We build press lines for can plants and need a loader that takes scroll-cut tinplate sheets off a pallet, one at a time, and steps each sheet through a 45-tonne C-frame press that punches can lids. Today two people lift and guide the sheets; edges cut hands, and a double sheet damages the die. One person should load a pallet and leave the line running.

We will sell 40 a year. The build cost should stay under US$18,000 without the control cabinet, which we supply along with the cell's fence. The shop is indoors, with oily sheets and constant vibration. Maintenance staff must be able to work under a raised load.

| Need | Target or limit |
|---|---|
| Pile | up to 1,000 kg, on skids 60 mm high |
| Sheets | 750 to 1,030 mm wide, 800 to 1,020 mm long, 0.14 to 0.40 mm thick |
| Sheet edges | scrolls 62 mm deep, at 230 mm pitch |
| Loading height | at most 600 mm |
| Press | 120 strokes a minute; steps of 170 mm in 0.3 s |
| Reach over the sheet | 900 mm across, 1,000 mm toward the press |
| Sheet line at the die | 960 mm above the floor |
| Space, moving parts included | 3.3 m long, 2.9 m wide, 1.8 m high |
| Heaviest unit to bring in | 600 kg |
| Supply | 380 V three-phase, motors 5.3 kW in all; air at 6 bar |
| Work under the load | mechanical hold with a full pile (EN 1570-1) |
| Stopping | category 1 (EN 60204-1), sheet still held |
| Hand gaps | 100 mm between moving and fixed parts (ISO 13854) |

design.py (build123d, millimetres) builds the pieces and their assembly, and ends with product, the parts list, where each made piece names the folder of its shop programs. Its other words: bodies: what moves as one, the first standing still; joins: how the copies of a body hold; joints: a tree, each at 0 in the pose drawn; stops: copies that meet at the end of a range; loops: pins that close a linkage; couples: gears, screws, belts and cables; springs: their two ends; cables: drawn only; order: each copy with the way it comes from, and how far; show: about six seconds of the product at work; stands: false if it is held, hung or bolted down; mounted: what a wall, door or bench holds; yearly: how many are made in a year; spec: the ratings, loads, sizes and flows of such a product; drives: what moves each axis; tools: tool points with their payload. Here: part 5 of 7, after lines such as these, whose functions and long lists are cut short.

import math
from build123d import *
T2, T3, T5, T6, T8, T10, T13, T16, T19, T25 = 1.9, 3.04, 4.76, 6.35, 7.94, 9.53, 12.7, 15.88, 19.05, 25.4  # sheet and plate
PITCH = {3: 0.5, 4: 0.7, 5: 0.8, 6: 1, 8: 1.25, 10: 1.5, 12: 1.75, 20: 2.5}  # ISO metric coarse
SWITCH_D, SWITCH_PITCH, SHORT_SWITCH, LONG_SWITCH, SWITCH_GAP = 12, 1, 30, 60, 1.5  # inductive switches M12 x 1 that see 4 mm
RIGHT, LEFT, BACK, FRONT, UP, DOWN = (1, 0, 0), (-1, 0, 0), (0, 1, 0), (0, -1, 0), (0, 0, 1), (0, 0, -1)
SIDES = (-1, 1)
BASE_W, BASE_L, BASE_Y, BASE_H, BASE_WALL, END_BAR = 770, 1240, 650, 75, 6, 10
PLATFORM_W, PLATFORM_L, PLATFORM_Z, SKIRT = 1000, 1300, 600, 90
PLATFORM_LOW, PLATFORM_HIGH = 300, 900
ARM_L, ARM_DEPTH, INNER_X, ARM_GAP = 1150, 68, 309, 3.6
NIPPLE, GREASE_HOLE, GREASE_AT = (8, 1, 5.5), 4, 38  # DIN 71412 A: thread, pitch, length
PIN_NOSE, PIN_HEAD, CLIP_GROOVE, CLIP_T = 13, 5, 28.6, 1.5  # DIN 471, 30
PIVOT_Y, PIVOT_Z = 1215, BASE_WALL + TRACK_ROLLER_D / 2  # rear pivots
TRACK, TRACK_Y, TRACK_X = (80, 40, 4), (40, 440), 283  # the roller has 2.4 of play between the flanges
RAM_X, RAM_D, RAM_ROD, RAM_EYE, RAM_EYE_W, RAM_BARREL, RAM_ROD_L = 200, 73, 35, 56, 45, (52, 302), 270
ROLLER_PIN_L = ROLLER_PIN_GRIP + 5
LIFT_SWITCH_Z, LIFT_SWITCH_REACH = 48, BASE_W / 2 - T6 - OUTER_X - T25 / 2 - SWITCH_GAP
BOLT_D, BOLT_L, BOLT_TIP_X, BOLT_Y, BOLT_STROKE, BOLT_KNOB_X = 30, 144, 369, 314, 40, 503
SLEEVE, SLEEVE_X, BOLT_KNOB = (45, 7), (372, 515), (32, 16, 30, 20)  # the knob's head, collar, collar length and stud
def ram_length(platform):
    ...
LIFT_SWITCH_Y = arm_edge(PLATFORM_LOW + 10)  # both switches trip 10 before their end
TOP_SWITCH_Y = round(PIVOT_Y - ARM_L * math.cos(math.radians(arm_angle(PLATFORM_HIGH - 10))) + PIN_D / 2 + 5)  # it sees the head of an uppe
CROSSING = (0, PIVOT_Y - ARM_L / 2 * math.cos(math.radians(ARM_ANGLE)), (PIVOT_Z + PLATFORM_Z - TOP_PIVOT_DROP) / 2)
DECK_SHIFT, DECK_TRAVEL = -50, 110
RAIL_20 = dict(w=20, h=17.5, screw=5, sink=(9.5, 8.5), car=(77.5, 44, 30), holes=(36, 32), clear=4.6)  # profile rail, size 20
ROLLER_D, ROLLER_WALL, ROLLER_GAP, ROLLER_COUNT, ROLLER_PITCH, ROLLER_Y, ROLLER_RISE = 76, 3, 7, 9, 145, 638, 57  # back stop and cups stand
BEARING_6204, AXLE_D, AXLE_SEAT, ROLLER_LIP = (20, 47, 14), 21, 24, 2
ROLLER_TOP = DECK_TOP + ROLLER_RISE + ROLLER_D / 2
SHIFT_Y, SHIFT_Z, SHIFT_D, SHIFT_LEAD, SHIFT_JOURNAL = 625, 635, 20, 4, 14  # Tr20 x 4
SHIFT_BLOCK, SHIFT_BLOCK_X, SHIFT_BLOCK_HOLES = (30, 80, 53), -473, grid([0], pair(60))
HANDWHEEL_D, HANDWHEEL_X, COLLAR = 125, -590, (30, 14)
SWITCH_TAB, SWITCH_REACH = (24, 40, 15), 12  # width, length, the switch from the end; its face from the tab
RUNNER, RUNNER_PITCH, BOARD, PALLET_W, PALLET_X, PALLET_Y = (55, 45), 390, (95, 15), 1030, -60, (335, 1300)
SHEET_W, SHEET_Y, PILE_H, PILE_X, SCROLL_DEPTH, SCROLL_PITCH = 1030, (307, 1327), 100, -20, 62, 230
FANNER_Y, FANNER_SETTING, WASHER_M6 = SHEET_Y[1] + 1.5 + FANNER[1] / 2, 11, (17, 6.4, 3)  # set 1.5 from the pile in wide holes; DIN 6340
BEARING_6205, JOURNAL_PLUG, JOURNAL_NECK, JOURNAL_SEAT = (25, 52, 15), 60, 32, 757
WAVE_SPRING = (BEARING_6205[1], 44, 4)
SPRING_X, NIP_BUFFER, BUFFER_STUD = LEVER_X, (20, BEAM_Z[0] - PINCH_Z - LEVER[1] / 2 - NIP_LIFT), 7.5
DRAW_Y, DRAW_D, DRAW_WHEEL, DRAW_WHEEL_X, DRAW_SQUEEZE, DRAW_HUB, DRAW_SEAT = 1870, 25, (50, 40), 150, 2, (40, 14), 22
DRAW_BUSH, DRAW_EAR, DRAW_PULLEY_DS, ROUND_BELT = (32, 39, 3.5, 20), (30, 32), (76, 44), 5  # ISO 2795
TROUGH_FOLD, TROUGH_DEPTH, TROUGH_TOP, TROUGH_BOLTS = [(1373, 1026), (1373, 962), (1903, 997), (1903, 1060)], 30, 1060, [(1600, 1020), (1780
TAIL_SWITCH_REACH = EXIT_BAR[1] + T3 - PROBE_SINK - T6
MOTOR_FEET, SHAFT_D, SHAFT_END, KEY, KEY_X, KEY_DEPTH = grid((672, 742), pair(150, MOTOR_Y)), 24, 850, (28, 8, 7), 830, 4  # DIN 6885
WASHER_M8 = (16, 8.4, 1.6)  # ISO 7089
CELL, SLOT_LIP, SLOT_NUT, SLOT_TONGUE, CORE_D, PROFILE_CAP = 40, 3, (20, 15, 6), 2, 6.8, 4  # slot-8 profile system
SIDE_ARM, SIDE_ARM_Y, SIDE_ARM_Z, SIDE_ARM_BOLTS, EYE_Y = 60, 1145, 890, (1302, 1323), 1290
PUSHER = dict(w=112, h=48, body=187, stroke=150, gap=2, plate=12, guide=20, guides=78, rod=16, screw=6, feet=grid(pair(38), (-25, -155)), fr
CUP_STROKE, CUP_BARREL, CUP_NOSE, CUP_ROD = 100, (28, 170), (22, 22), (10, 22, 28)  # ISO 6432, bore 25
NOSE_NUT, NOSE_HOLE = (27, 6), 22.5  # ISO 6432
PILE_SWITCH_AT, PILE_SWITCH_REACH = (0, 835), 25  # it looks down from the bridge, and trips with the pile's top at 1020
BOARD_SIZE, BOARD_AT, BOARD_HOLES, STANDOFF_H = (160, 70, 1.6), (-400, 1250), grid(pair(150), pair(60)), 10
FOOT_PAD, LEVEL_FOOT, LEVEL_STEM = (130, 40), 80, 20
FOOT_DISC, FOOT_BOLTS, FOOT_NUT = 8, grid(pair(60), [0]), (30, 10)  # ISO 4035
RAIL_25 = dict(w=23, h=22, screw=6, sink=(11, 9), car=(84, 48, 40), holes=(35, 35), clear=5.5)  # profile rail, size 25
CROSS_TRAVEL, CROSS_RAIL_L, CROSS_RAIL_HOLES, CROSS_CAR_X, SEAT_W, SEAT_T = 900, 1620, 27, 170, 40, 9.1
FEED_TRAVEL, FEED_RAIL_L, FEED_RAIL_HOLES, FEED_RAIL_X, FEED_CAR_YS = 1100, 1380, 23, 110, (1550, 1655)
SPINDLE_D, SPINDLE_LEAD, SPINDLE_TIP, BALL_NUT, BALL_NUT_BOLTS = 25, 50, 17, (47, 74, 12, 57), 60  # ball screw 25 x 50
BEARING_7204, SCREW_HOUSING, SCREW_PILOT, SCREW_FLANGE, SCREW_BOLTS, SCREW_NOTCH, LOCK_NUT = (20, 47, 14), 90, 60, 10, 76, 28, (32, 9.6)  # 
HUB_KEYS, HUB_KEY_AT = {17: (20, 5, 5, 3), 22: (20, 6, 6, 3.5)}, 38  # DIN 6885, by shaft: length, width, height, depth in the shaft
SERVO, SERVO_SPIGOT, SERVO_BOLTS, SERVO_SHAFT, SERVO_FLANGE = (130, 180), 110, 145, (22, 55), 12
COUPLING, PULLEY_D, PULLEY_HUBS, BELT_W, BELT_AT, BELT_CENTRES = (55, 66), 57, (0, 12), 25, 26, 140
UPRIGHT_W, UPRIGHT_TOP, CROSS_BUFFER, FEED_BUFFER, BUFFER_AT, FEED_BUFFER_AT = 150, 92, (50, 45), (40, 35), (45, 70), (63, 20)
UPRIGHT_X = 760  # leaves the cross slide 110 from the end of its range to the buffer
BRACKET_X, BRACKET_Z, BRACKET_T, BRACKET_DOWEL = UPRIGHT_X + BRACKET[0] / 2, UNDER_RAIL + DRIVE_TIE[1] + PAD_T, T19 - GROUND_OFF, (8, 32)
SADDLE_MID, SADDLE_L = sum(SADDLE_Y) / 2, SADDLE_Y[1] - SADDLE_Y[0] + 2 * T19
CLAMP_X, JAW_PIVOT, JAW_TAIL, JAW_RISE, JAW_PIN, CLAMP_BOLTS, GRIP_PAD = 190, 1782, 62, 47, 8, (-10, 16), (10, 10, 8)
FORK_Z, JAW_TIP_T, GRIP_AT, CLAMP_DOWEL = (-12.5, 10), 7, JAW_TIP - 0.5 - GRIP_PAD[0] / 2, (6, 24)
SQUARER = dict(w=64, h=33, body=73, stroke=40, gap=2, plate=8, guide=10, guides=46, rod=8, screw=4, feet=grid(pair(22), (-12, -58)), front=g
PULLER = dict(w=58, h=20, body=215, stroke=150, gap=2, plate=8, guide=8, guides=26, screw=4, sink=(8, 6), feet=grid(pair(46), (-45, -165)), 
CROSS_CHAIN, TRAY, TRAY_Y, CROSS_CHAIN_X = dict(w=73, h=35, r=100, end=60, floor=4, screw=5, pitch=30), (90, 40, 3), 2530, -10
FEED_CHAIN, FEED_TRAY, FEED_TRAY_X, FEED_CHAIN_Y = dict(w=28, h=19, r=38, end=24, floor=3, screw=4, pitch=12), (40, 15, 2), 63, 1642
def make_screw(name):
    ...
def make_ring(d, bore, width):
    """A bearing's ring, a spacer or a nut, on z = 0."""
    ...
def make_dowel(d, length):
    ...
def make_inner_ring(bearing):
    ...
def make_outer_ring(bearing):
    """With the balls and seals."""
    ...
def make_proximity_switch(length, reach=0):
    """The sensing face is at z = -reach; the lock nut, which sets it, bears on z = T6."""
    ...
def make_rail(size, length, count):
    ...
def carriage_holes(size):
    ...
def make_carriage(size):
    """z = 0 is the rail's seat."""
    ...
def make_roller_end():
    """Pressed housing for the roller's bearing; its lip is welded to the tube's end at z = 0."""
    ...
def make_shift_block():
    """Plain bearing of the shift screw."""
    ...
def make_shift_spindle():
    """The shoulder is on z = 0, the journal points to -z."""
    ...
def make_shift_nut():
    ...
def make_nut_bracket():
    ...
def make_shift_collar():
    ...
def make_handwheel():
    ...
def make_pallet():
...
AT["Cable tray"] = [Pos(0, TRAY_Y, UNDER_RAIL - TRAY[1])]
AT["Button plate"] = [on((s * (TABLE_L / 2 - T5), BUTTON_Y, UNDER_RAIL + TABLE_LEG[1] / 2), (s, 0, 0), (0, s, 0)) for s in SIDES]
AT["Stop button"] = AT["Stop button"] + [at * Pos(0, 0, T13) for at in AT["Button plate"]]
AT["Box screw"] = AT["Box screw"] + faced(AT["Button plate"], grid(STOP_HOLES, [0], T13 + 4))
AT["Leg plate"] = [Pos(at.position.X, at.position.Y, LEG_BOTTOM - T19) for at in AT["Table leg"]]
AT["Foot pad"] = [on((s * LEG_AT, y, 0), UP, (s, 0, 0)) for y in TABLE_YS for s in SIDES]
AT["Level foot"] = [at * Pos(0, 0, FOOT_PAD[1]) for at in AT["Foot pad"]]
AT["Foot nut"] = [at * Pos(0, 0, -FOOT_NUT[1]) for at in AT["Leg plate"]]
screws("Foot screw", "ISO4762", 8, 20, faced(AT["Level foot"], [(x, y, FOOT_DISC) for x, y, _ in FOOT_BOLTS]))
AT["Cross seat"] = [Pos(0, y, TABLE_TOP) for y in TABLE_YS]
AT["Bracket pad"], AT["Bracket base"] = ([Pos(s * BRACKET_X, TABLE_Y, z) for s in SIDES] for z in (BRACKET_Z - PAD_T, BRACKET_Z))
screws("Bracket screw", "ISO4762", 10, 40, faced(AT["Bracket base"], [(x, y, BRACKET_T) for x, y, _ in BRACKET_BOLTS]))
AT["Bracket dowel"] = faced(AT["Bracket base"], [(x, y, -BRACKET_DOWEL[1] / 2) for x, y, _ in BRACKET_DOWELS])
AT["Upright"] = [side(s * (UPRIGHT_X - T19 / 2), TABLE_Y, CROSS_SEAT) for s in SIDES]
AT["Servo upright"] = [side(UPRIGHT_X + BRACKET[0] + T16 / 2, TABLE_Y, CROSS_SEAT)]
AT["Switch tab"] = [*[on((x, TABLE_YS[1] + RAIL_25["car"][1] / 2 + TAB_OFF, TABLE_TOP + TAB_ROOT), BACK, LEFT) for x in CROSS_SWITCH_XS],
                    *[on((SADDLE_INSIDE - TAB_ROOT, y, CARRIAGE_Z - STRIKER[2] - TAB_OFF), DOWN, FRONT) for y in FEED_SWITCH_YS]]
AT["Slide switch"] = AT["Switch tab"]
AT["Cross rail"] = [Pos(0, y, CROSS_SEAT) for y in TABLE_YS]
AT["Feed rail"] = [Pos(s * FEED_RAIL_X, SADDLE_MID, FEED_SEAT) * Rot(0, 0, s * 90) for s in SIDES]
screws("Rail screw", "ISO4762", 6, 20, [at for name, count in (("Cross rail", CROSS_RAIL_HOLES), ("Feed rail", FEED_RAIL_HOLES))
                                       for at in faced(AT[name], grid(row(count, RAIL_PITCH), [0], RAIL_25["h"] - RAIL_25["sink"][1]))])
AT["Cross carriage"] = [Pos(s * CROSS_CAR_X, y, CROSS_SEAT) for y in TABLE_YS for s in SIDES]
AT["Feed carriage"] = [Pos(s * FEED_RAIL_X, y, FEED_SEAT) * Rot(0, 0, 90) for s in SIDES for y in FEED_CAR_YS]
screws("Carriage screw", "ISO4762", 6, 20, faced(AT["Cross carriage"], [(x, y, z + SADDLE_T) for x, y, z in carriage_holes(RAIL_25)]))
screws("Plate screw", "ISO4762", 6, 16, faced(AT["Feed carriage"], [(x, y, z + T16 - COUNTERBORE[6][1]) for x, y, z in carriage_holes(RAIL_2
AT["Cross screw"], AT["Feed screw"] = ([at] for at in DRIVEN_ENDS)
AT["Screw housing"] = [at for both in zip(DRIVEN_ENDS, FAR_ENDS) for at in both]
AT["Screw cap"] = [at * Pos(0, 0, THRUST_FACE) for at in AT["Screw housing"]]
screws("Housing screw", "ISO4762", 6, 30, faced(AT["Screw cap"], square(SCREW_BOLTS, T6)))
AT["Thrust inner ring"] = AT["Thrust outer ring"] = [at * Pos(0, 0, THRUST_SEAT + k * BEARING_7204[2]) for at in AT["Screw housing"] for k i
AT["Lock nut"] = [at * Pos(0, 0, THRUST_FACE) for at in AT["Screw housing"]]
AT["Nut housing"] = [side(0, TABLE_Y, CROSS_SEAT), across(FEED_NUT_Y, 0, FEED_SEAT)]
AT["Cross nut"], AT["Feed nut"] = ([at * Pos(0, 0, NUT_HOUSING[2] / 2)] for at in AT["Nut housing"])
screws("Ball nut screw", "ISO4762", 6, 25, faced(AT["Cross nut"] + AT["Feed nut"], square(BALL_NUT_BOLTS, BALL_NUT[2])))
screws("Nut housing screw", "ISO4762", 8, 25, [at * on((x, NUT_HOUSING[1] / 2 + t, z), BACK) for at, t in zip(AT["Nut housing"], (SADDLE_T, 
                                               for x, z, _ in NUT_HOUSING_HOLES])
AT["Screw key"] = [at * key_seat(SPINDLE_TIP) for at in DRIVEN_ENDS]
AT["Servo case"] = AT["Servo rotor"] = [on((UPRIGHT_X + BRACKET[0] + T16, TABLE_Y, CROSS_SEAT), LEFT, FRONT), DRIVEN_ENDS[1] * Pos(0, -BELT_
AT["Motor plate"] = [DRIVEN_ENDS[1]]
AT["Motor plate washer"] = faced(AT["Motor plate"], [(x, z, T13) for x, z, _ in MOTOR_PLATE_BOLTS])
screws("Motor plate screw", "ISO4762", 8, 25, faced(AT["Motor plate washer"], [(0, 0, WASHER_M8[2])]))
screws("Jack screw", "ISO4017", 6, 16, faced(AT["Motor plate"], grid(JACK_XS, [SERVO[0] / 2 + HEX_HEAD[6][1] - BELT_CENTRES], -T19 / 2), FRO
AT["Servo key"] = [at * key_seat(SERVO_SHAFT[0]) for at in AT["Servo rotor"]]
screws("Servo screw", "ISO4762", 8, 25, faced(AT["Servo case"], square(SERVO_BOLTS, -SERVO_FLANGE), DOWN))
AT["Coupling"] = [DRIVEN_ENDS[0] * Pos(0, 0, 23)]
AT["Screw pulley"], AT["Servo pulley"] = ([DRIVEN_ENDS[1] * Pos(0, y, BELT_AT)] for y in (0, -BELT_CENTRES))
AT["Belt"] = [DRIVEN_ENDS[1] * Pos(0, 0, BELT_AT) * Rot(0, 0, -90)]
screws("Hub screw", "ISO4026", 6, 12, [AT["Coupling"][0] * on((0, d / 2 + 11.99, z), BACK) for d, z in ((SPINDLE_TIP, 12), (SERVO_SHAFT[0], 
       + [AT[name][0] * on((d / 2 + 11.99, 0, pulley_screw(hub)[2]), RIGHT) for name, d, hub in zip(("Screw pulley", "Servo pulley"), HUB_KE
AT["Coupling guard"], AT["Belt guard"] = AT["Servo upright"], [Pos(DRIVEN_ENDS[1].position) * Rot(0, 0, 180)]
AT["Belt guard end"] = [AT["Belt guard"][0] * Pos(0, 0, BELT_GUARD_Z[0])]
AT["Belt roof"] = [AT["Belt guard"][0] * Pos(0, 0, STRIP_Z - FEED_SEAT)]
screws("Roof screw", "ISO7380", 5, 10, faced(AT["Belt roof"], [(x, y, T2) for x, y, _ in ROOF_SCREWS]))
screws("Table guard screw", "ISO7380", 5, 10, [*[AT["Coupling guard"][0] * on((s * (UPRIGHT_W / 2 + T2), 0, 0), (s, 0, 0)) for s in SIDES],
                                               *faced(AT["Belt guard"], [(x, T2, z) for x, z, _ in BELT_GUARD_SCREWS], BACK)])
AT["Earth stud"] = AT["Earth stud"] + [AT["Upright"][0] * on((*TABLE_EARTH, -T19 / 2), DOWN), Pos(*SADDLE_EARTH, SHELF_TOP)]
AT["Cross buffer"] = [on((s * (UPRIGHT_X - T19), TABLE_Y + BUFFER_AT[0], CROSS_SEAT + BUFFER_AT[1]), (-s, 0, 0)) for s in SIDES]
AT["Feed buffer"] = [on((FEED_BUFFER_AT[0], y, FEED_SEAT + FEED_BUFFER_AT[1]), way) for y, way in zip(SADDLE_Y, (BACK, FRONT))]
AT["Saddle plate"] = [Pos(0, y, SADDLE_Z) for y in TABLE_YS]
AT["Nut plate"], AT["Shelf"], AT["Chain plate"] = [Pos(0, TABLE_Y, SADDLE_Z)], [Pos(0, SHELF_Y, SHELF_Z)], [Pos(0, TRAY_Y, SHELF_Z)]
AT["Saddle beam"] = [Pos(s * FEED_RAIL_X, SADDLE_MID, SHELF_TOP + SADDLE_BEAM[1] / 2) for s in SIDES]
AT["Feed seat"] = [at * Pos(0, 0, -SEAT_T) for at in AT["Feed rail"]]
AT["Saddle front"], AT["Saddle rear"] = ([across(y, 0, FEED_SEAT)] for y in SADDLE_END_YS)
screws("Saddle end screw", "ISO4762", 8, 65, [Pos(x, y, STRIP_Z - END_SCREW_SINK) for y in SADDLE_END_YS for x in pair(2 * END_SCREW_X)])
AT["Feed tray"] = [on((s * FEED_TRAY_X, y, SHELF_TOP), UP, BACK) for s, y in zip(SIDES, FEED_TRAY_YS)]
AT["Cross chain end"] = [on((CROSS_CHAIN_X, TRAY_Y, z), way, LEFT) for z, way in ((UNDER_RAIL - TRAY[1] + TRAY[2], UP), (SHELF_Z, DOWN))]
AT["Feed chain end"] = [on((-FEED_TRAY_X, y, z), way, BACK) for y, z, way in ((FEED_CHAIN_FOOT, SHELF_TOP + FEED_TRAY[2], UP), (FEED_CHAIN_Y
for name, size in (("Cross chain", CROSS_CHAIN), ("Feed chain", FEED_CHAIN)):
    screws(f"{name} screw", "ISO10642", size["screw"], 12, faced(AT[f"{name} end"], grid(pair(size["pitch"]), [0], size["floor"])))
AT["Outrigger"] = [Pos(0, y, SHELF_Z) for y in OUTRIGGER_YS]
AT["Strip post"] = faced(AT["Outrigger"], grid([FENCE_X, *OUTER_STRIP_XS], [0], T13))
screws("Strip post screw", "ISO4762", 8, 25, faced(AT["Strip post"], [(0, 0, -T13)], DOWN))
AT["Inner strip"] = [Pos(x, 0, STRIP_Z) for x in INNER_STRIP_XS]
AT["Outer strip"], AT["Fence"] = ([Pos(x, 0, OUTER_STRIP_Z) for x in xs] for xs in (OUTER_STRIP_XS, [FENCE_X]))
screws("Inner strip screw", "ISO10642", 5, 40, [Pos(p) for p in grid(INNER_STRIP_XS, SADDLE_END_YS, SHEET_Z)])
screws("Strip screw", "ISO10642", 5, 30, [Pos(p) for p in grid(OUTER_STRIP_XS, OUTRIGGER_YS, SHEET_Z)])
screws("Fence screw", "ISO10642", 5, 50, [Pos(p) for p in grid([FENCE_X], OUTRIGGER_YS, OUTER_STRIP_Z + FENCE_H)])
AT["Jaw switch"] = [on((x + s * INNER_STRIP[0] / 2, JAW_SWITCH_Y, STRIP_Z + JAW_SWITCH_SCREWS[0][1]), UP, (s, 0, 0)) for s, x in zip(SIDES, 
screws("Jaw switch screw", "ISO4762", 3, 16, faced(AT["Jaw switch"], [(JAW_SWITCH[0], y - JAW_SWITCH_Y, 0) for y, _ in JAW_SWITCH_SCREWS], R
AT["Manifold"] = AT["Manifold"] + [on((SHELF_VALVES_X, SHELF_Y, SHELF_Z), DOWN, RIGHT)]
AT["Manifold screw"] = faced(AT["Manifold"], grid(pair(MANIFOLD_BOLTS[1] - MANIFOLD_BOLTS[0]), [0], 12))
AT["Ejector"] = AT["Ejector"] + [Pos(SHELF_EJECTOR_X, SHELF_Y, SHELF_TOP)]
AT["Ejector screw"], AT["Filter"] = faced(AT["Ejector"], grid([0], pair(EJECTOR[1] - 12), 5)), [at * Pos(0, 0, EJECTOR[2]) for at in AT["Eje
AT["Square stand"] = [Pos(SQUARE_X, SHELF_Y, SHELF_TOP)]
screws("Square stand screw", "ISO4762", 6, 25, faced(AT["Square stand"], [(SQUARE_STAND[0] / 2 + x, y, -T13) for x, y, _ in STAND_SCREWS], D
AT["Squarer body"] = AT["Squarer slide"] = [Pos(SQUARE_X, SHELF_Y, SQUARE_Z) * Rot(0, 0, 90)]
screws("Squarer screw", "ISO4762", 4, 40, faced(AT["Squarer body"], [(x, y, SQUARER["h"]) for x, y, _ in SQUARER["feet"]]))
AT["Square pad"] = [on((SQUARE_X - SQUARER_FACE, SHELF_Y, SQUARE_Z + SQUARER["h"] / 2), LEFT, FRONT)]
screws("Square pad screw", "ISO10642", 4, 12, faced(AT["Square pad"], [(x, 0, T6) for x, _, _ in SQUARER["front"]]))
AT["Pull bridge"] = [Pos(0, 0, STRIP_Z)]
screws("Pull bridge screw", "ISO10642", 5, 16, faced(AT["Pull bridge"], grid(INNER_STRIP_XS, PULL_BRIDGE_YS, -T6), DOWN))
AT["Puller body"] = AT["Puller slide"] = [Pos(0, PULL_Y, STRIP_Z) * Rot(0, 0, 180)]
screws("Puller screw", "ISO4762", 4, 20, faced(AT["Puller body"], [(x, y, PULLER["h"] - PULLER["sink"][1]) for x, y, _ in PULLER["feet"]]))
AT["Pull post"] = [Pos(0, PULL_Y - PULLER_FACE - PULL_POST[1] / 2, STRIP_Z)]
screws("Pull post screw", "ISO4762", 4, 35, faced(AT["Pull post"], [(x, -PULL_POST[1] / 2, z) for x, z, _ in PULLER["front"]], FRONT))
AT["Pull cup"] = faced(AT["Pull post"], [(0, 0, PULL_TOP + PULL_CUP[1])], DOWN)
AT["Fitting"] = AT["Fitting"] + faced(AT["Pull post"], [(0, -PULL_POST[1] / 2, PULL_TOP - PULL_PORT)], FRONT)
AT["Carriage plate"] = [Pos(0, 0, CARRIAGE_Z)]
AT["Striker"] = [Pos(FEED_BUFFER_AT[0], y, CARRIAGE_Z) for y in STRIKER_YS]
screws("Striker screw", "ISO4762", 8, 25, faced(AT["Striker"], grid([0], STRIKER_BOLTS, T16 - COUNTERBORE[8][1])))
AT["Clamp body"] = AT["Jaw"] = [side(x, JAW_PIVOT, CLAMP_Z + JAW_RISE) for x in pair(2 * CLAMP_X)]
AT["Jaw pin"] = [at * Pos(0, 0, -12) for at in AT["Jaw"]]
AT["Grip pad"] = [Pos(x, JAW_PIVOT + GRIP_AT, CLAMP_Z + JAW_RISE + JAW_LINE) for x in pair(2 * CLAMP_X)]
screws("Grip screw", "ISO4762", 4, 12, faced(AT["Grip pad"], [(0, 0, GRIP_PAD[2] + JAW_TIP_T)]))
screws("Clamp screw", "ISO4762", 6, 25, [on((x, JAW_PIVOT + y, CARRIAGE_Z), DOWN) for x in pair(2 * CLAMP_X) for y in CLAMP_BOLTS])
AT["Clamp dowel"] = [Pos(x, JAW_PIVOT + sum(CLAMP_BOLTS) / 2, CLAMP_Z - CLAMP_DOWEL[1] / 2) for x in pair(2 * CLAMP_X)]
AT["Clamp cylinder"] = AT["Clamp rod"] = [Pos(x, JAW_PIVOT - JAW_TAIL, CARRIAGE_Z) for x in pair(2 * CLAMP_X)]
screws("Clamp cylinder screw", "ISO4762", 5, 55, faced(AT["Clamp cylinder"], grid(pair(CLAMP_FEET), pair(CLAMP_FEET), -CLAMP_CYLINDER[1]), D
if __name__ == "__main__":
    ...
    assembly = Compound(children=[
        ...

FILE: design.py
        *placed("Roller end", make_roller_end()),  # Roller end
        *placed("Roller spacer", make_ring(28, BEARING_6204[0] + 0.2, ROLLER_GAP)),  # Roller spacer
        *placed("Roller inner ring", make_inner_ring(BEARING_6204)),  # Roller inner ring
        *placed("Roller outer ring", make_outer_ring(BEARING_6204)),  # Roller outer ring
        *placed("Axle screw", make_screw("Axle screw")),  # Axle screw
        *placed("Shift block", make_shift_block()),  # Shift block
        *placed("Shift block screw", make_screw("Shift block screw")),  # Shift block screw
        *placed("Shift spindle", make_shift_spindle()),  # Shift spindle
        *placed("Nut bracket", make_nut_bracket()),  # Nut bracket
        *placed("Shift nut", make_shift_nut()),  # Shift nut
        *placed("Shift nut screw", make_screw("Shift nut screw")),  # Shift nut screw
        *placed("Shift collar", make_shift_collar()),  # Shift collar
        *placed("Handwheel", make_handwheel()),  # Handwheel
        *placed("Shift set screw", make_screw("Shift set screw")),  # Shift set screw
        *placed("Pallet", make_pallet()),  # Pallet
        *placed("Pile", make_pile()),  # Pile
        *placed("Left side", make_left_side()),  # Left side
        *placed("Right side", make_right_side()),  # Right side
        *placed("Portal foot", make_portal_foot()),  # Portal foot
        *placed("Low tie", make_low_tie()),  # Low tie
        *placed("High tie", make_high_tie()),  # High tie
        *placed("Exit bar", make_exit_bar()),  # Exit bar
        *placed("Tie screw", make_screw("Tie screw")),  # Tie screw
        *placed("Wall", make_wall()),  # Wall
        *placed("Apron", make_apron()),  # Apron
        *placed("Apron end", make_apron_end()),  # Apron end
        *placed("Wall screw", make_screw("Wall screw")),  # Wall screw
        *placed("Fanner", make_fanner()),  # Fanner
        *placed("Fanner washer", make_ring(*WASHER_M6)),  # Fanner washer
        *placed("Fanner screw", make_screw("Fanner screw")),  # Fanner screw
        *placed("Chute", make_chute()),  # Chute
        *placed("Chute screw", make_screw("Chute screw")),  # Chute screw
        *placed("Probe", make_probe()),  # Probe
        *placed("Tail switch", make_proximity_switch(LONG_SWITCH, TAIL_SWITCH_REACH)),  # Tail switch
        *placed("Beam top", make_beam_top()),  # Beam top
        *placed("Beam floor", make_beam_floor()),  # Beam floor
        *placed("Beam back", make_beam_back()),  # Beam back
        *placed("Beam end", make_beam_end()),  # Beam end
        *placed("Beam screw", make_screw("Beam screw")),  # Beam screw
        *placed("Beam cover", make_beam_cover()),  # Beam cover
        *placed("Knob", make_knob()),  # Knob
        *placed("Cover screw", make_screw("Cover screw")),  # Cover screw
        *placed("Grommet", make_grommet(T16)),  # Grommet
        *placed("Back grommet", make_grommet(T5)),  # Back grommet
        *placed("Feed tube", make_feed_tube()),  # Feed tube
        *placed("Idle journal", make_idle_journal()),  # Idle journal
        *placed("Drive journal", make_drive_journal()),  # Drive journal
        *placed("Feed inner ring", make_inner_ring(BEARING_6205)),  # Feed inner ring
        *placed("Feed outer ring", make_outer_ring(BEARING_6205)),  # Feed outer ring
        *placed("Wave spring", make_ring(*WAVE_SPRING)),  # Wave spring
        *placed("Feed housing", make_feed_housing()),  # Feed housing
        *placed("Feed housing screw", make_screw("Feed housing screw")),  # Feed housing screw
        *placed("Pinch tube", make_pinch_tube()),  # Pinch tube
        *placed("Pinch cover", make_pinch_cover()),  # Pinch cover
        *placed("Pinch axle", make_pinch_axle()),  # Pinch axle
        *placed("Pinch end", make_roller_end()),  # Pinch end
        *placed("Pinch spacer", make_ring(28, BEARING_6204[0] + 0.2, ROLLER_GAP)),  # Pinch spacer
        *placed("Pinch inner ring", make_inner_ring(BEARING_6204)),  # Pinch inner ring
        *placed("Pinch outer ring", make_outer_ring(BEARING_6204)),  # Pinch outer ring
        *placed("Left lever", make_left_lever()),  # Left lever
        *placed("Right lever", make_right_lever()),  # Right lever
        *placed("Pinch screw", make_screw("Pinch screw")),  # Pinch screw
        *placed("Nip spring", make_nip_spring()),  # Nip spring
        *placed("Spring peg", make_screw("Spring peg")),  # Spring peg
        *placed("Nip stop", make_buffer(*NIP_BUFFER)),  # Nip stop
        *placed("Draw shaft", make_draw_shaft()),  # Draw shaft
        *placed("Draw bush", make_draw_bush()),  # Draw bush
        *placed("Draw wheel", make_draw_wheel()),  # Draw wheel
        *placed("Draw tyre", make_ring(DRAW_WHEEL[0], DRAW_HUB[0], DRAW_WHEEL[1])),  # Draw tyre
        *placed("Trough face", make_trough_face()),  # Trough face
        *placed("Trough band", make_trough_band()),  # Trough band
        *placed("Trough roof", make_trough_roof()),  # Trough roof
        *placed("Trough post", make_standoff(5, 8, TROUGH_DEPTH)),  # Trough post
        *placed("Trough screw", make_screw("Trough screw")),  # Trough screw
        *placed("Draw collar", make_hub(DRAW_D)),  # Draw collar
        *placed("Feed pulley", make_belt_pulley(JOURNAL_NECK, DRAW_PULLEY_DS[0])),  # Feed pulley
        *placed("Draw pulley", make_belt_pulley(DRAW_D, DRAW_PULLEY_DS[1])),  # Draw pulley
        *placed("Draw belt", make_draw_belt()),  # Draw belt
        *placed("Draw screw", make_screw("Draw screw")),  # Draw screw
        *placed("Motor shim", make_motor_shim()),  # Motor shim
        *placed("Gear motor", make_gear_motor()),  # Gear motor
        *placed("Motor shaft", make_motor_shaft()),  # Motor shaft
        *placed("Motor screw", make_screw("Motor screw")),  # Motor screw
        *placed("Key", make_key(*KEY)),  # Key
        *placed("Sprocket", make_sprocket()),  # Sprocket
        *placed("Sprocket screw", make_screw("Sprocket screw")),  # Sprocket screw
        *placed("Chain", make_chain()),  # Chain
        *placed("Guard face", make_guard_face()),  # Guard face
        *placed("Guard back", make_guard_back()),  # Guard back
        *placed("Guard band", make_guard_band()),  # Guard band
        *placed("Guard hood", make_guard_hood()),  # Guard hood
        *placed("Hood back", make_hood_back()),  # Hood back
        *placed("Guard shelf", make_guard_shelf()),  # Guard shelf
        *placed("Hood floor", make_hood_floor()),  # Hood floor
        *placed("Guard spacer", make_guard_spacer()),  # Guard spacer
        *placed("Guard screw", make_screw("Guard screw")),  # Guard screw
        *placed("Hood screw", make_screw("Hood screw")),  # Hood screw
        *placed("Side arm", make_side_arm()),  # Side arm
        *placed("Side arm cap", make_profile_cap(SIDE_ARM, SIDE_ARM)),  # Side arm cap
        *placed("Side arm screw", make_screw("Side arm screw")),  # Side arm screw
        *placed("Light eye", make_light_eye()),  # Light eye
        *placed("Eye screw", make_screw("Eye screw")),  # Eye screw
        *placed("Boom", make_boom()),  # Boom
        *placed("Boom washer", make_ring(*WASHER_M8)),  # Boom washer
        *placed("Boom screw", make_screw("Boom screw")),  # Boom screw
        *placed("Head rail", make_head_rail()),  # Head rail
        *placed("Head cap", make_profile_cap(2 * CELL, CELL)),  # Head cap
        *placed("Head tie", make_head_tie()),  # Head tie
        *placed("Head tie screw", make_screw("Head tie screw")),  # Head tie screw
        *placed("Head screw", make_screw("Head screw")),  # Head screw
        *placed("Blade holder", make_blade_holder()),  # Blade holder
        *placed("Holder screw", make_screw("Holder screw")),  # Holder screw
        *placed("Holder front screw", make_screw("Holder front screw")),  # Holder front screw
        *placed("Blade", make_blade()),  # Blade
        *placed("Blade screw", make_screw("Blade screw")),  # Blade screw
        *placed("Blade pad", make_blade_pad()),  # Blade pad
        *placed("Pad screw", make_screw("Pad screw")),  # Pad screw
        *placed("Bridge", make_bridge()),  # Bridge
        *placed("Bridge screw", make_screw("Bridge screw")),  # Bridge screw
        *placed("Slot nut", make_slot_nut()),  # Slot nut
        *placed("Pusher body", make_guided_body(PUSHER)),  # Pusher body
        *placed("Pusher slide", make_guided_slide(PUSHER)),  # Pusher slide
        *placed("Pusher screw", make_screw("Pusher screw")),  # Pusher screw
        *placed("Bar post", make_bar_post()),  # Bar post
        *placed("Post screw", make_screw("Post screw")),  # Post screw
        *placed("Cross bar", make_cross_bar()),  # Cross bar
        *placed("Cup block", make_cup_block()),  # Cup block
        *placed("Pinch bolt", make_screw("Pinch bolt")),  # Pinch bolt
        *placed("Hanger", make_hanger()),  # Hanger
        *placed("Hanger screw", make_screw("Hanger screw")),  # Hanger screw
        *placed("Hanger foot", make_hanger_foot()),  # Hanger foot
        *placed("Cup cylinder", make_cup_cylinder()),  # Cup cylinder
        *placed("Nose nut", make_thin_nut(CUP_NOSE[0], *NOSE_NUT)),  # Nose nut
        *placed("Cup rod", make_cup_rod()),  # Cup rod
        *placed("Cup stem", make_cup_stem()),  # Cup stem
        *placed("Rod nut", make_thin_nut(CUP_ROD[0], 16, 5)),  # Rod nut
        *placed("Cup", make_cup()),  # Cup
        *placed("Fitting", make_fitting()),  # Fitting
        *placed("Ejector", make_ejector()),  # Ejector
        *placed("Ejector screw", make_screw("Ejector screw")),  # Ejector screw
        *placed("Filter", make_filter()),  # Filter
        *placed("Cup regulator", make_regulator()),  # Cup regulator
        *placed("Regulator screw", make_screw("Regulator screw")),  # Regulator screw
        *placed("Pile switch", make_proximity_switch(LONG_SWITCH, PILE_SWITCH_REACH)),  # Pile switch
        *placed("Valve stand", make_valve_stand()),  # Valve stand
        *placed("Stand screw", make_screw("Stand screw")),  # Stand screw
        *placed("Manifold", make_manifold()),  # Manifold
        *placed("Manifold screw", make_screw("Manifold screw")),  # Manifold screw
        *placed("Standoff", make_standoff(3, 5.5, STANDOFF_H)),  # Standoff
        *placed("Junction board", make_junction_board()),  # Junction board
        *placed("Board screw", make_screw("Board screw")),  # Board screw
        *placed("Detector", make_detector()),  # Detector
        *placed("Detector screw", make_screw("Detector screw")),  # Detector screw
        *placed("Terminal box", make_terminal_box()),  # Terminal box
        *placed("Terminal box screw", make_screw("Terminal box screw")),  # Terminal box screw
        *placed("Inlet", make_inlet()),  # Inlet
        *placed("Stop button", make_stop_button()),  # Stop button
        *placed("Air unit", make_air_unit()),  # Air unit
        *placed("Inlet screw", make_screw("Inlet screw")),  # Inlet screw
        *placed("Box screw", make_screw("Box screw")),  # Box screw
        *placed("Top rail", make_top_rail()),  # Top rail
        *placed("Top rail cap", make_top_rail_cap()),  # Top rail cap
        *placed("Low rail", make_low_rail()),  # Low rail
        *placed("Table leg", make_table_leg()),  # Table leg
        *placed("Table post", make_table_post()),  # Table post
        *placed("Table tie", make_table_tie()),  # Table tie
        *placed("Drive tie", make_drive_tie()),  # Drive tie
        *placed("Button plate", make_button_plate()),  # Button plate
        *placed("Cable tray", make_cable_tray()),  # Cable tray
        *placed("Leg plate", make_leg_plate()),  # Leg plate
        *placed("Foot pad", make_foot_pad()),  # Foot pad
        *placed("Level foot", make_level_foot()),  # Level foot
        *placed("Foot nut", make_thin_nut(LEVEL_STEM, *FOOT_NUT)),  # Foot nut
        *placed("Foot screw", make_screw("Foot screw")),  # Foot screw
        *placed("Cross seat", make_cross_seat()),  # Cross seat
        *placed("Bracket pad", make_bracket_pad()),  # Bracket pad
        *placed("Bracket base", make_bracket_base()),  # Bracket base
        *placed("Bracket screw", make_screw("Bracket screw")),  # Bracket screw
        *placed("Bracket dowel", make_dowel(*BRACKET_DOWEL)),  # Bracket dowel
        *placed("Upright", make_upright()),  # Upright
        *placed("Servo upright", make_servo_upright()),  # Servo upright
        *placed("Switch tab", make_switch_tab()),  # Switch tab
        *placed("Slide switch", make_proximity_switch(SHORT_SWITCH, SWITCH_REACH)),  # Slide switch
        *placed("Cross rail", make_rail(RAIL_25, CROSS_RAIL_L, CROSS_RAIL_HOLES)),  # Cross rail
        *placed("Feed rail", make_rail(RAIL_25, FEED_RAIL_L, FEED_RAIL_HOLES)),  # Feed rail
        *placed("Rail screw", make_screw("Rail screw")),  # Rail screw
        *placed("Cross carriage", make_carriage(RAIL_25)),  # Cross carriage
        *placed("Feed carriage", make_carriage(RAIL_25)),  # Feed carriage
        *placed("Carriage screw", make_screw("Carriage screw")),  # Carriage screw
        *placed("Plate screw", make_screw("Plate screw")),  # Plate screw
        *placed("Cross screw", make_ball_screw(2 * UPRIGHT_X)),  # Cross screw
        *placed("Feed screw", make_ball_screw(SADDLE_L)),  # Feed screw
        *placed("Screw housing", make_screw_housing()),  # Screw housing
        *placed("Screw cap", make_screw_cap()),  # Screw cap
        *placed("Housing screw", make_screw("Housing screw")),  # Housing screw
        *placed("Thrust inner ring", make_inner_ring(BEARING_7204)),  # Thrust inner ring
        *placed("Thrust outer ring", make_outer_ring(BEARING_7204)),  # Thrust outer ring
        *placed("Lock nut", make_ring(LOCK_NUT[0], BEARING_7204[0], LOCK_NUT[1])),  # Lock nut
        *placed("Nut housing", make_nut_housing()),  # Nut housing
        *placed("Cross nut", make_ball_nut()),  # Cross nut
        *placed("Feed nut", make_ball_nut()),  # Feed nut
        *placed("Ball nut screw", make_screw("Ball nut screw")),  # Ball nut screw
        *placed("Nut housing screw", make_screw("Nut housing screw")),  # Nut housing screw
        *placed("Screw key", make_key(*HUB_KEYS[SPINDLE_TIP][:3])),  # Screw key
        *placed("Servo case", make_servo_case()),  # Servo case
        *placed("Servo rotor", make_servo_rotor()),  # Servo rotor
        *placed("Servo key", make_key(*HUB_KEYS[SERVO_SHAFT[0]][:3])),  # Servo key
        *placed("Servo screw", make_screw("Servo screw")),  # Servo screw
        *placed("Motor plate", make_motor_plate()),  # Motor plate
        *placed("Motor plate washer", make_ring(*WASHER_M8)),  # Motor plate washer
        *placed("Motor plate screw", make_screw("Motor plate screw")),  # Motor plate screw
        *placed("Jack screw", make_screw("Jack screw")),  # Jack screw
        *placed("Coupling", make_coupling()),  # Coupling
        *placed("Screw pulley", make_pulley(SPINDLE_TIP, PULLEY_HUBS[0], -2)),  # Screw pulley
        *placed("Servo pulley", make_pulley(SERVO_SHAFT[0], PULLEY_HUBS[1], BELT_W + 0.5)),  # Servo pulley
        *placed("Belt", make_belt()),  # Belt
        *placed("Hub screw", make_screw("Hub screw")),  # Hub screw
        *placed("Coupling guard", make_coupling_guard()),  # Coupling guard
        *placed("Belt guard", make_belt_guard()),  # Belt guard
        *placed("Belt guard end", make_belt_guard_end()),  # Belt guard end
        *placed("Belt roof", make_belt_roof()),  # Belt roof
        *placed("Roof screw", make_screw("Roof screw")),  # Roof screw
        *placed("Table guard screw", make_screw("Table guard screw")),  # Table guard screw
        *placed("Cross buffer", make_buffer(*CROSS_BUFFER)),  # Cross buffer
        *placed("Feed buffer", make_buffer(*FEED_BUFFER)),  # Feed buffer

        *placed("Saddle plate", make_saddle_plate()),  # Saddle plate
        *placed("Nut plate", make_nut_plate()),  # Nut plate
        *placed("Shelf", make_shelf()),  # Shelf
        *placed("Saddle beam", make_saddle_beam()),  # Saddle beam
        *placed("Feed seat", make_feed_seat()),  # Feed seat
        *placed("Saddle front", make_saddle_front()),  # Saddle front
        *placed("Saddle rear", make_saddle_rear()),  # Saddle rear
        *placed("Saddle end screw", make_screw("Saddle end screw")),  # Saddle end screw
        *placed("Chain plate", make_chain_plate()),  # Chain plate
        *placed("Feed tray", make_feed_tray()),  # Feed tray
        *placed("Cross chain end", make_chain_end(CROSS_CHAIN)),  # Cross chain end
        *placed("Cross chain screw", make_screw("Cross chain screw")),  # Cross chain screw
        *placed("Feed chain end", make_chain_end(FEED_CHAIN)),  # Feed chain end
        *placed("Feed chain screw", make_screw("Feed chain screw")),  # Feed chain screw
        *placed("Outrigger", make_outrigger()),  # Outrigger
        *placed("Strip post", make_strip_post()),  # Strip post
        *placed("Strip post screw", make_screw("Strip post screw")),  # Strip post screw
        *placed("Inner strip", make_inner_strip()),  # Inner strip
        *placed("Inner strip screw", make_screw("Inner strip screw")),  # Inner strip screw
        *placed("Jaw switch", make_jaw_switch()),  # Jaw switch
        *placed("Jaw switch screw", make_screw("Jaw switch screw")),  # Jaw switch screw
        *placed("Outer strip", make_outer_strip()),  # Outer strip
        *placed("Fence", make_fence()),  # Fence
        *placed("Strip screw", make_screw("Strip screw")),  # Strip screw
        *placed("Fence screw", make_screw("Fence screw")),  # Fence screw
        *placed("Square stand", make_square_stand()),  # Square stand
        *placed("Square stand screw", make_screw("Square stand screw")),  # Square stand screw
        *placed("Squarer body", make_guided_body(SQUARER)),  # Squarer body
        *placed("Squarer slide", make_guided_slide(SQUARER)),  # Squarer slide
        *placed("Squarer screw", make_screw("Squarer screw")),  # Squarer screw
        *placed("Square pad", make_square_pad()),  # Square pad
        *placed("Square pad screw", make_screw("Square pad screw")),  # Square pad screw
        *placed("Pull bridge", make_pull_bridge()),  # Pull bridge
        *placed("Pull bridge screw", make_screw("Pull bridge screw")),  # Pull bridge screw
        *placed("Puller body", make_guided_body(PULLER)),  # Puller body
        *placed("Puller slide", make_guided_slide(PULLER)),  # Puller slide
        *placed("Puller screw", make_screw("Puller screw")),  # Puller screw
        *placed("Pull post", make_pull_post()),  # Pull post
        *placed("Pull post screw", make_screw("Pull post screw")),  # Pull post screw
        *placed("Pull cup", make_pull_cup()),  # Pull cup
        *placed("Carriage plate", make_carriage_plate()),  # Carriage plate
        *placed("Striker", make_striker()),  # Striker
        *placed("Striker screw", make_screw("Striker screw")),  # Striker screw
        *placed("Clamp body", make_clamp_body()),  # Clamp body
        *placed("Jaw", make_jaw()),  # Jaw
        *placed("Jaw pin", make_dowel(JAW_PIN, 24)),  # Jaw pin
        *placed("Grip pad", make_grip_pad()),  # Grip pad
        *placed("Grip screw", make_screw("Grip screw")),  # Grip screw
        *placed("Clamp screw", make_screw("Clamp screw")),  # Clamp screw
        *placed("Clamp dowel", make_dowel(*CLAMP_DOWEL)),  # Clamp dowel
        *placed("Clamp cylinder", make_clamp_cylinder()),  # Clamp cylinder
        *placed("Clamp rod", make_clamp_rod()),  # Clamp rod
        *placed("Clamp cylinder screw", make_screw("Clamp cylinder screw")),  # Clamp cylinder screw
    ])

# ================================================================ the product
ORANGE, YELLOW, GREY, PALE, RED = "#e2452b paint", "#e6bb1c paint", "#85878a paint", "#aab0a8 paint", "#8e2018 paint"
ZINC, BRIGHT, ALU, BLACK = "zinc steel", "stainless steel", "aluminium", "black plastic"
S235, S355, C45, SHEET, INOX, AL6061 = "mild steel S235", "structural steel S355", "steel C45", "steel DC01", "stainless steel 304", "aluminium 6061-T6"
pieces = {name: {"bought": f"{standard} M{d}x{length}"} for name, (standard, d, length) in SCREWS.items()}
bodies, joins, joints, loops, couples, stops, springs, drives, tools, cables, order, mounted = {"frame": []}, [], [], [], [], [], [], [], [], [], [], []


def made(material, finish, *names):
    for name in names:
        pieces[name] = {"folder": name.lower().replace(" ", "_"), "material": material, "finish": finish}


def bought(name, what, finish, grams, threads=(), material="steel", **more):
    pieces[name] = {"bought": what, "finish": finish, "material": material, "grams": grams, **({"threads": list(threads)} if threads else {}), **more}


def thread(d, depth, face, points, pitch=None, male=False):
    """Threads that run from points against face."""
    return [{"male": male, "d": d, "pitch": pitch or PITCH[d], "from": list(p), "to": list(Vector(p) - Vector(face) * depth)} for p in points]

def each(*names):
    """All copies of these pieces."""
    return [f"{name}-{k + 1}" for name in names for k in range(len(AT[name]))]


def some(name, *numbers):
    return [f"{name}-{k}" for k in numbers]


def share(k, of, *names):
    """The k-th of so many equal shares of each piece's copies, counted from 0."""
    return [copy for name in names for copy in each(name)[k * len(AT[name]) // of:(k + 1) * len(AT[name]) // of]]


def join(kind, small, large):
    """Joins the first copies, in equal shares, to the second."""
    small, large = (each(c) if isinstance(c, str) else c for c in (small, large))
    joins.extend([copy, large[k * len(large) // len(small)], kind] for k, copy in enumerate(small))


def join_all(kind, first, second):
    first, second = (each(c) if isinstance(c, str) else c for c in (first, second))
    joins.extend([a, b, kind] for a in first for b in second)


def place_of(copy):
    name, _, number = copy.rpartition("-")
    return AT[name][int(number) - 1]


def joint(name, kind, parent, child, at, axis, limits=None, **more):
    joints.append({"name": name, "type": kind, "on": parent, "moves": child, "at": list(at), "axis": list(axis), **({"range": list(limits)} if limits else {}), **more})


def put(copies, way=UP, travel=150):
    return [{"put": each(copies) if isinstance(copies, str) else copies, "from": [round(v, 6) for v in way], "travel": travel}]


def slip(copies, travel=None, own=UP):
    """Steps that bring each copy in along one of its own axes, those of one direction together."""
    ways = {}
    for copy in each(copies) if isinstance(copies, str) else copies:
        way = (place_of(copy) * Pos(own)).position - place_of(copy).position
        ways.setdefault(tuple(round(v, 6) + 0.0 for v in way), []).append(copy)
    return [step for way, same in ways.items() for step in put(same, way, travel or SCREWS[same[0].rpartition("-")[0]][2] + 5)]


def steered(copies, *path):
    """A step whose way out is several straight moves."""
    return [{"put": copies, "path": [[round(v, 3) for v in move] for move in path]}]


def group(name, steps):
    return [{"group": name, "steps": steps}]


def cable(d, *route, bend=None, finish="black rubber"):
    """route: the corners of its way, and before them the body that holds them if that is not the frame. Corners are rounded to bend, or to five diameters."""
    body, corners = "frame", []
    for item in route:
        if isinstance(item, str):
            body = item
        else:
            corners.append((body, Vector(item)))
    legs = [b[1] - a[1] for a, b in zip(corners, corners[1:])]
    through = [(*corners[0], legs[0])]
    for k, ((body, corner), before, after) in enumerate(zip(corners[1:], legs, legs[1:])):
        back = min((bend or 5 * d) * math.tan(math.radians(before.get_angle(after)) / 2), before.length * (0.5 if k else 0.9), after.length * (0.5 if k < len(legs) - 2 else 0.9))
        through += [(body, corner - before.normalized() * back, before), (body, corner + after.normalized() * back, after)]
    through.append((*corners[-1], legs[-1]))
    apart = through[:1] + [b for a, b in zip(through, through[1:]) if (b[1] - a[1]).length > 1]
    cables.append({"d": d, "finish": finish, "through": [[body, [round(v, 1) for v in point], [round(v, 3) for v in way.normalized()]] for body, point, way in apart]})


# ---------------------------------------------------------------- lift and deck
made(S235, ORANGE, "Switch angle", "Base angle", "End bar", "Floor lug", "Base lug", "Pack plate", "Platform rib", "Cross rib", "Track", "Platform lug", "Rail pad", "Bolt sleeve")
made(S355, ORANGE, "Platform plate", "Platform leg", "Inner arm", "Outer arm", "Lower beam", "Upper beam", "Inner tube", "Outer tube", "Ear")
made(S235, YELLOW, "End skirt", "Side skirt", "Deck beam", "Deck cap", "Deck side", "Deck tie", "Left channel", "Right channel", "Deck tab", "Pallet stop", "Pallet tab", "Nut bracket")
made(C45, "steel", "Pivot pin", "Ram pin", "Roller pin")
made(C45, ZINC, "Service bolt")
made("alloy steel 42CrMo4", "blackened steel", "Track roller")
made("phosphor bronze", "bronze", "Bush")
made(S235, ZINC, "Keeper", "Adaptor", "Roller axle", "Shift collar")
made(S235, "chrome", "Roller tube")
made("cast iron", "blackened steel", "Shift block")
made("aluminium 5052-H32", "#4f9f8c paint", "Nameplate")
RAM, SHIFT = "hydraulic cylinder 63/35 x 175, 160 bar, with bronze-bushed eyes and hose-burst valve", "lead screw Tr20x4 with bronze flange nut"
bought("Power pack", "hydraulic power pack 380 V 1.1 kW, 4 l/min, relief valve at 140 bar, with check valve and throttled 24 V lowering valve", "#2a2c30 paint", 19000)
bought("Ram barrel", RAM, "#1f3550 paint", 4800)
bought("Ram rod", RAM, "chrome", 2900)
bought("Circlip", "circlip DIN 471 30 x 1.5", "blackened steel", 3, material="spring steel", flexible=True)
SWITCH, SWITCH_THREAD = "inductive proximity switch M12x1, range 4, 24 V PNP, with lock nut", thread(SWITCH_D, T6, UP, [(0, 0, T6)], SWITCH_PITCH, male=True)
bought("Lift switch", f"{SWITCH}, {LONG_SWITCH} long", "chrome", 35, SWITCH_THREAD)
bought("Top switch", f"{SWITCH}, {SHORT_SWITCH} long", "chrome", 22, SWITCH_THREAD)
bought("Pallet switch", f"capacitive proximity switch M12x1, range 8, 24 V PNP, with lock nut, {LONG_SWITCH} long", "chrome", 35, SWITCH_THREAD)
bought("Nipple", "grease nipple DIN 71412 A M8x1", ZINC, 4, thread(NIPPLE[0], NIPPLE[2], UP, [(0, 0, 0)], NIPPLE[1], male=True))
bought("Bolt knob", "knurled clamping knob 32 with long collar and stud M8x20", ZINC, 130, thread(8, BOLT_KNOB[3], UP, [(0, 0, 0)], male=True))
bought("Earth stud", "earth stud M6 with ring lug and toothed washer", "brass", 9, thread(6, 8, UP, [(0, 0, 0)], male=True), material="brass")
bought("Base grommet", "cable grommet 36 x 6", "black rubber", 5, material="rubber")
bought("Deck rail", "linear guide HGH20CA on rail 200", "steel", 440)
bought("Deck carriage", "linear guide HGH20CA on rail 200", "#2f4a34 paint", 300, thread(5, 8, UP, carriage_holes(RAIL_20)))
bought("Roller end", "pressed end housing for conveyor tube 76 x 3, seat 47", ZINC, 125)
bought("Roller spacer", "spacer ring 20 x 28 x 7", ZINC, 16)
pieces["Roller inner ring"], pieces["Roller outer ring"] = {"bought": "BEARING 6204"}, {"bought": "BEARING 6204"}
bought("Shift spindle", SHIFT, "steel", 640)
bought("Shift nut", SHIFT, "bronze", 230, material="bronze")
bought("Handwheel", "spoked handwheel 125, bore 14", "chrome", 620, thread(6, 8, RIGHT, [(COLLAR[0] / 2, 0, COLLAR[1] / 2)]))
bought("Pallet", "wooden skid pallet 1030 x 965", "pine", 7000, material="pine", prop=True)
bought("Pile", "pile of scroll-cut tinplate sheets 1030 x 1020 x 0.25", "#7d7d84 paint", 775000, prop=True)
pieces["Switch angle"]["threads"] = thread(SWITCH_D, BASE_WALL, LEFT, [(0, LIFT_SWITCH_Y - BASE_Y, LIFT_SWITCH_Z)], SWITCH_PITCH)
pieces["Track"]["threads"] = thread(SWITCH_D, TRACK[2], LEFT, [(0, TOP_SWITCH_Y - sum(TRACK_Y) / 2, 0)], SWITCH_PITCH)
pieces["Pallet tab"]["threads"] = thread(SWITCH_D, T6, DOWN, [(0, 0, 0)], SWITCH_PITCH)
for name, face, end in (("Pivot pin", UP, PIN_NOSE), ("Ram pin", UP, PIN_NOSE), ("Roller pin", DOWN, -ROLLER_PIN_L)):
    pieces[name]["threads"] = thread(NIPPLE[0], NIPPLE[2] + 2.5, face, [(0, 0, end)], NIPPLE[1])


def keeper_screws(*numbers):
    return some("Keeper screw", *[2 * k - j for k in numbers for j in (1, 0)])


def kept(*numbers):
    """Keeper plates with their screws, and their pins' nipples."""
    return some("Keeper", *numbers) + keeper_screws(*numbers) + some("Nipple", *numbers)


def keep(*numbers):
    return [step for k in numbers for step in steered([f"Keeper-{k}"], (AT["Keeper"][k - 1] * Pos(7, 0, 0)).position - AT["Keeper"][k - 1].position,
                                                      AT["Keeper"][k - 1].z_axis.direction * 40)] + slip(keeper_screws(*numbers)) + slip(some("Nipple", *numbers), 10)


ROLLER_NIPPLES = each("Nipple")[len(AT["Keeper"]):]
bodies["outer arms"] = (each("Outer arm", "Upper beam", "Outer tube") + some("Ear", 5, 6, 7, 8) + some("Bush", 1, 2, 3, 4) + some("Ram pin", 3, 4) + kept(9, 10)
                        + share(1, 2, "Roller pin", "Circlip") + ROLLER_NIPPLES[2:])
bodies["inner arms"] = (each("Inner arm", "Lower beam", "Inner tube") + some("Ear", 1, 2, 3, 4) + some("Pivot pin", 3, 4, 5, 6) + some("Ram pin", 1, 2) + kept(3, 4, 5, 6, 7, 8)
                        + share(0, 2, "Roller pin", "Circlip") + ROLLER_NIPPLES[:2])
bodies["platform"] = each("Platform plate", "End skirt", "Side skirt", "Platform rib", "Cross rib", "Track", "Platform lug", "Platform leg", "Rail pad", "Nameplate", "Deck rail",
                          "Deck rail screw", "Deck stop", "Shift block", "Shift block screw", "Top switch", "Bolt sleeve") + some("Bush", 5, 6)
bodies["deck"] = each("Deck carriage", "Adaptor", "Adaptor screw", "Deck tab", "Deck screw", "Deck beam", "Deck cap", "Deck side", "Deck tie", "Left channel", "Right channel",
                      "Pallet stop", "Pallet tab", "Pallet switch", "Roller axle", "Roller inner ring", "Roller spacer", "Axle screw", "Nut bracket", "Shift nut", "Shift nut screw")
bodies["pallet"] = each("Pallet", "Pile")
bodies["handwheel"] = each("Shift spindle", "Shift collar", "Handwheel", "Shift set screw")
mounted += each("Floor lug")

# MIG fillet welds. Arms, lugs and ears are bored singly, and welded in a jig on mandrels that keep their pin holes in line.
# The upper beam's 5 throat carries 40 MPa with a full pile at the lowest, and 75 at the relief valve's 140 bar.
ANGLES, CHANNELS = each("Switch angle", "Base angle"), each("Left channel", "Right channel")
join_all("weld", each("End bar", "Pack plate"), ANGLES)
join("weld", "Floor lug", ANGLES)
join("weld", "Base lug", ANGLES)
join("weld", "Base lug", ["End bar-2"])
join_all("weld", each("Lower beam", "Inner tube"), "Inner arm")
join_all("weld", each("Upper beam", "Outer tube"), "Outer arm")
join("weld", "Ear", each("Lower beam", "Upper beam"))
join("weld", each("End skirt", "Side skirt", "Platform rib", "Cross rib", "Track", "Platform lug", "Platform leg", "Rail pad"), "Platform plate")
join_all("weld", each("Side skirt", "Platform rib"), "End skirt")
join("weld", "Platform rib", "Cross rib")
join("weld", "Bolt sleeve", "Platform rib")
join("weld", "Bolt sleeve", "Side skirt")
join("glue", "Nameplate", ["End skirt-1"])
join("press", each("Bush")[:10], each("Outer arm") * 2 + each("Platform lug", "Track roller"))
join("snap", "Circlip", "Roller pin")
join("snap", "Base grommet", "Switch angle")
join_all("weld", each("Deck side") + CHANNELS, "Deck beam")
join("weld", CHANNELS, "Deck side")
join("weld", each("Deck side", "Nut bracket"), "Deck tie")
join("weld", "Deck cap", "Deck beam")
join("weld", "Deck tab", "Deck beam")
join("weld", "Pallet stop", ["Deck beam-2"])
join("weld", "Pallet tab", ["Pallet stop-2"])
join("weld", "Roller end", "Roller tube")
join("press", "Roller outer ring", "Roller end")
join("press", "Roller inner ring", "Roller axle")
join("rests", "Pile", "Pallet")

RAM_RANGE = [ram_length(z) - ram_length(PLATFORM_Z) for z in (PLATFORM_LOW, PLATFORM_HIGH)]
joint("outer arms", "hinge", "frame", "outer arms", (0, PIVOT_Y, PIVOT_Z), LEFT)
joint("inner arms", "hinge", "outer arms", "inner arms", CROSSING, RIGHT)
joint("platform", "hinge", "inner arms", "platform", TOP_PIVOT, LEFT)
for k, name in enumerate(("left", "right")):
    x = SIDES[k] * RAM_X
    bodies[f"{name} barrel"], bodies[f"{name} rod"] = share(k, 2, "Ram barrel"), share(k, 2, "Ram rod")
    joint(f"{name} barrel", "hinge", "inner arms", f"{name} barrel", FOOT_PIN + Vector(x, 0, 0), RIGHT)
    joint("second ram" if k else "pile lift", "slide", f"{name} barrel", f"{name} rod", FOOT_PIN + Vector(x, 0, 0) + RAM_WAY * RAM_BARREL[1], RAM_WAY,
          [RAM_RANGE[0] - k, RAM_RANGE[1] + k])
    loops.append({"between": [f"{name} rod", "outer arms"], "at": list(HEAD_PIN + Vector(x, 0, 0)), "axis": RIGHT})
for k, at in enumerate(AT["Track roller"]):
    bodies[f"track roller {k + 1}"] = [f"Track roller-{k + 1}", f"Bush-{k + 7}"]
    joint(f"track roller {k + 1}", "hinge", "outer arms" if k > 1 else "inner arms", f"track roller {k + 1}", at.position, RIGHT)
loops.append({"between": ["frame", "track roller 1"], "type": "slot", "at": list(AT["Track roller"][0].position), "axis": RIGHT, "along": BACK})
loops.append({"between": ["platform", "track roller 3"], "type": "slot", "at": list(AT["Track roller"][2].position), "axis": RIGHT, "along": BACK})
stops.append({"joint": "pile lift", "at": RAM_RANGE[0], "between": ["Platform leg-1", "End bar-1"]})
# Two bores of 63 at 140 bar; 1100 kg ask 85 bar, and the platform rises at 38 mm/s. With a pile on, the light beam ends the rise, and the pile switch
# backs it up. Past the top switch the cylinders' stroke ends at 905, under the back stop. There is no brake: the check valve holds the load
drives.append({"joint": "pile lift", "by": ["Ram barrel-1", "Ram rod-1"], "rated": 87000, "peak": 87000, "speed": 11, "brake": True})
tools.append({"on": "Deck tie-1", "at": [DECK_SHIFT, sum(SHEET_Y) / 2, ROLLER_TOP], "payload_kg": 1000})
for k, name in enumerate(("left service bolt", "right service bolt")):
    bodies[name], catch = share(k, 2, "Service bolt", "Bolt knob"), share(k, 2, "Bolt knob", "Bolt sleeve")
    joint(name, "slide", "platform", name, AT["Service bolt"][k].position, (-SIDES[k], 0, 0), (0, BOLT_STROKE), holds_by=catch, after={"pile lift": RAM_RANGE[1]})
    stops += [{"joint": name, "at": end, "between": catch} for end in (0, BOLT_STROKE)]

SHIFT_RANGE = [-DECK_TRAVEL / 2 - DECK_SHIFT, DECK_TRAVEL / 2 - DECK_SHIFT]
joint("deck shift", "slide", "platform", "deck", AT["Deck carriage"][0].position, RIGHT, SHIFT_RANGE, holds_by=["Shift nut-1", "Shift spindle-1"])
joint("handwheel", "hinge", "platform", "handwheel", (SHIFT_BLOCK_X, SHIFT_Y, SHIFT_Z), RIGHT)
couples.append({"follows": "handwheel", "drive": "deck shift", "ratio": -360 / SHIFT_LEAD, "between": ["Shift spindle-1", "Shift nut-1"], "unit": True})
stops += [{"joint": "deck shift", "at": SHIFT_RANGE[0], "between": ["Deck carriage-2", "Deck stop-2"]},
          {"joint": "deck shift", "at": SHIFT_RANGE[1], "between": ["Deck carriage-1", "Deck stop-1"]}]
joint("pallet", "slide", "deck", "pallet", AT["Pallet"][0].position + Vector(0, sum(PALLET_Y) / 2, 0), FRONT, (0, PLATFORM_L), loose=True, after={"pile lift": RAM_RANGE[0]})
for k, at in enumerate(AT["Roller tube"]):
    bodies[f"deck roller {k + 1}"] = share(k, ROLLER_COUNT, "Roller tube", "Roller end", "Roller outer ring")
    joint(f"deck roller {k + 1}", "hinge", "deck", f"deck roller {k + 1}", at.position, RIGHT)

order += (put("Switch angle") + put("Pack plate") + put("Base angle", DOWN) + put(["End bar-1"], FRONT) + put(["End bar-2"], BACK) + put("Floor lug") + put("Base lug")
          + slip("Lift switch", 80) + slip("Base grommet", 30, DOWN) + slip(["Earth stud-1"], 20))
order += put("Power pack", UP, 250) + slip("Pack screw")
for k in range(4):
    order += group(f"track roller {k + 1}", put([f"Track roller-{k + 1}"]) + slip([f"Bush-{k + 7}"], 40))
order += group("inner arms", put("Lower beam") + put(some("Ear", 1, 2, 3, 4)) + put(["Inner arm-1"], LEFT) + put("Inner tube") + put(["Inner arm-2"], RIGHT))
order += group("outer arms", put("Upper beam") + put(some("Ear", 5, 6, 7, 8), FRONT) + put(["Outer arm-1"], LEFT) + put("Outer tube") + put(["Outer arm-2"], RIGHT)
               + slip(some("Bush", 1, 2, 3, 4), 40))
ALONG_ARM = (TOP_PIVOT - LOW_AXLE).normalized()
order += group("scissors", put(["@outer arms"]) + put(["@inner arms"], ALONG_ARM, ARM_L) + slip(some("Pivot pin", 3, 4), 80) + keep(3, 4)
               + put([f"@track roller {k + 1}" for k in range(4)], FRONT) + slip("Roller pin", 80) + slip("Circlip", 10, DOWN) + slip(ROLLER_NIPPLES, 10)
               + [step for k in (1, 2) for step in put([f"Ram barrel-{k}", f"Ram rod-{k}"], (0, -ALONG_ARM.Z, ALONG_ARM.Y), 300)] + slip("Ram pin", 110) + keep(7, 8, 9, 10))
order += put(["@scissors"], UP, 600) + slip(some("Pivot pin", 1, 2), 80) + keep(1, 2)
order += group("platform", put("Platform plate") + put("Cross rib", DOWN) + put("Platform rib", DOWN) + put(each("Track", "Platform lug", "Platform leg"), DOWN, 250)
               + put("Side skirt", DOWN) + put("End skirt", DOWN) + slip("Bolt sleeve", 160, RIGHT) + put("Rail pad") + slip(some("Bush", 5, 6), 40) + put("Nameplate", FRONT)
               + slip("Top switch", 40) + slip("Service bolt", 160) + slip("Bolt knob", 30))
HOOK_ON = 12  # the platform is tilted, and its tracks are run onto the rollers
order += ([{**steered(["@platform"], Vector(0, -300, 0).rotate(Axis.X, HOOK_ON), (0, 0, 400))[0], "turn": {"at": list(HIGH_AXLE), "axis": RIGHT, "angle": HOOK_ON}}]
          + slip(some("Pivot pin", 5, 6), 80))
for k, s in ((5, 1), (6, -1)):
    order += steered([f"Keeper-{k}"], ALONG_ARM * -7, (s * 60, 0, 0), (0, 0, -200)) + steered(kept(k)[1:], (s * 60, 0, 0), (0, 0, -200))
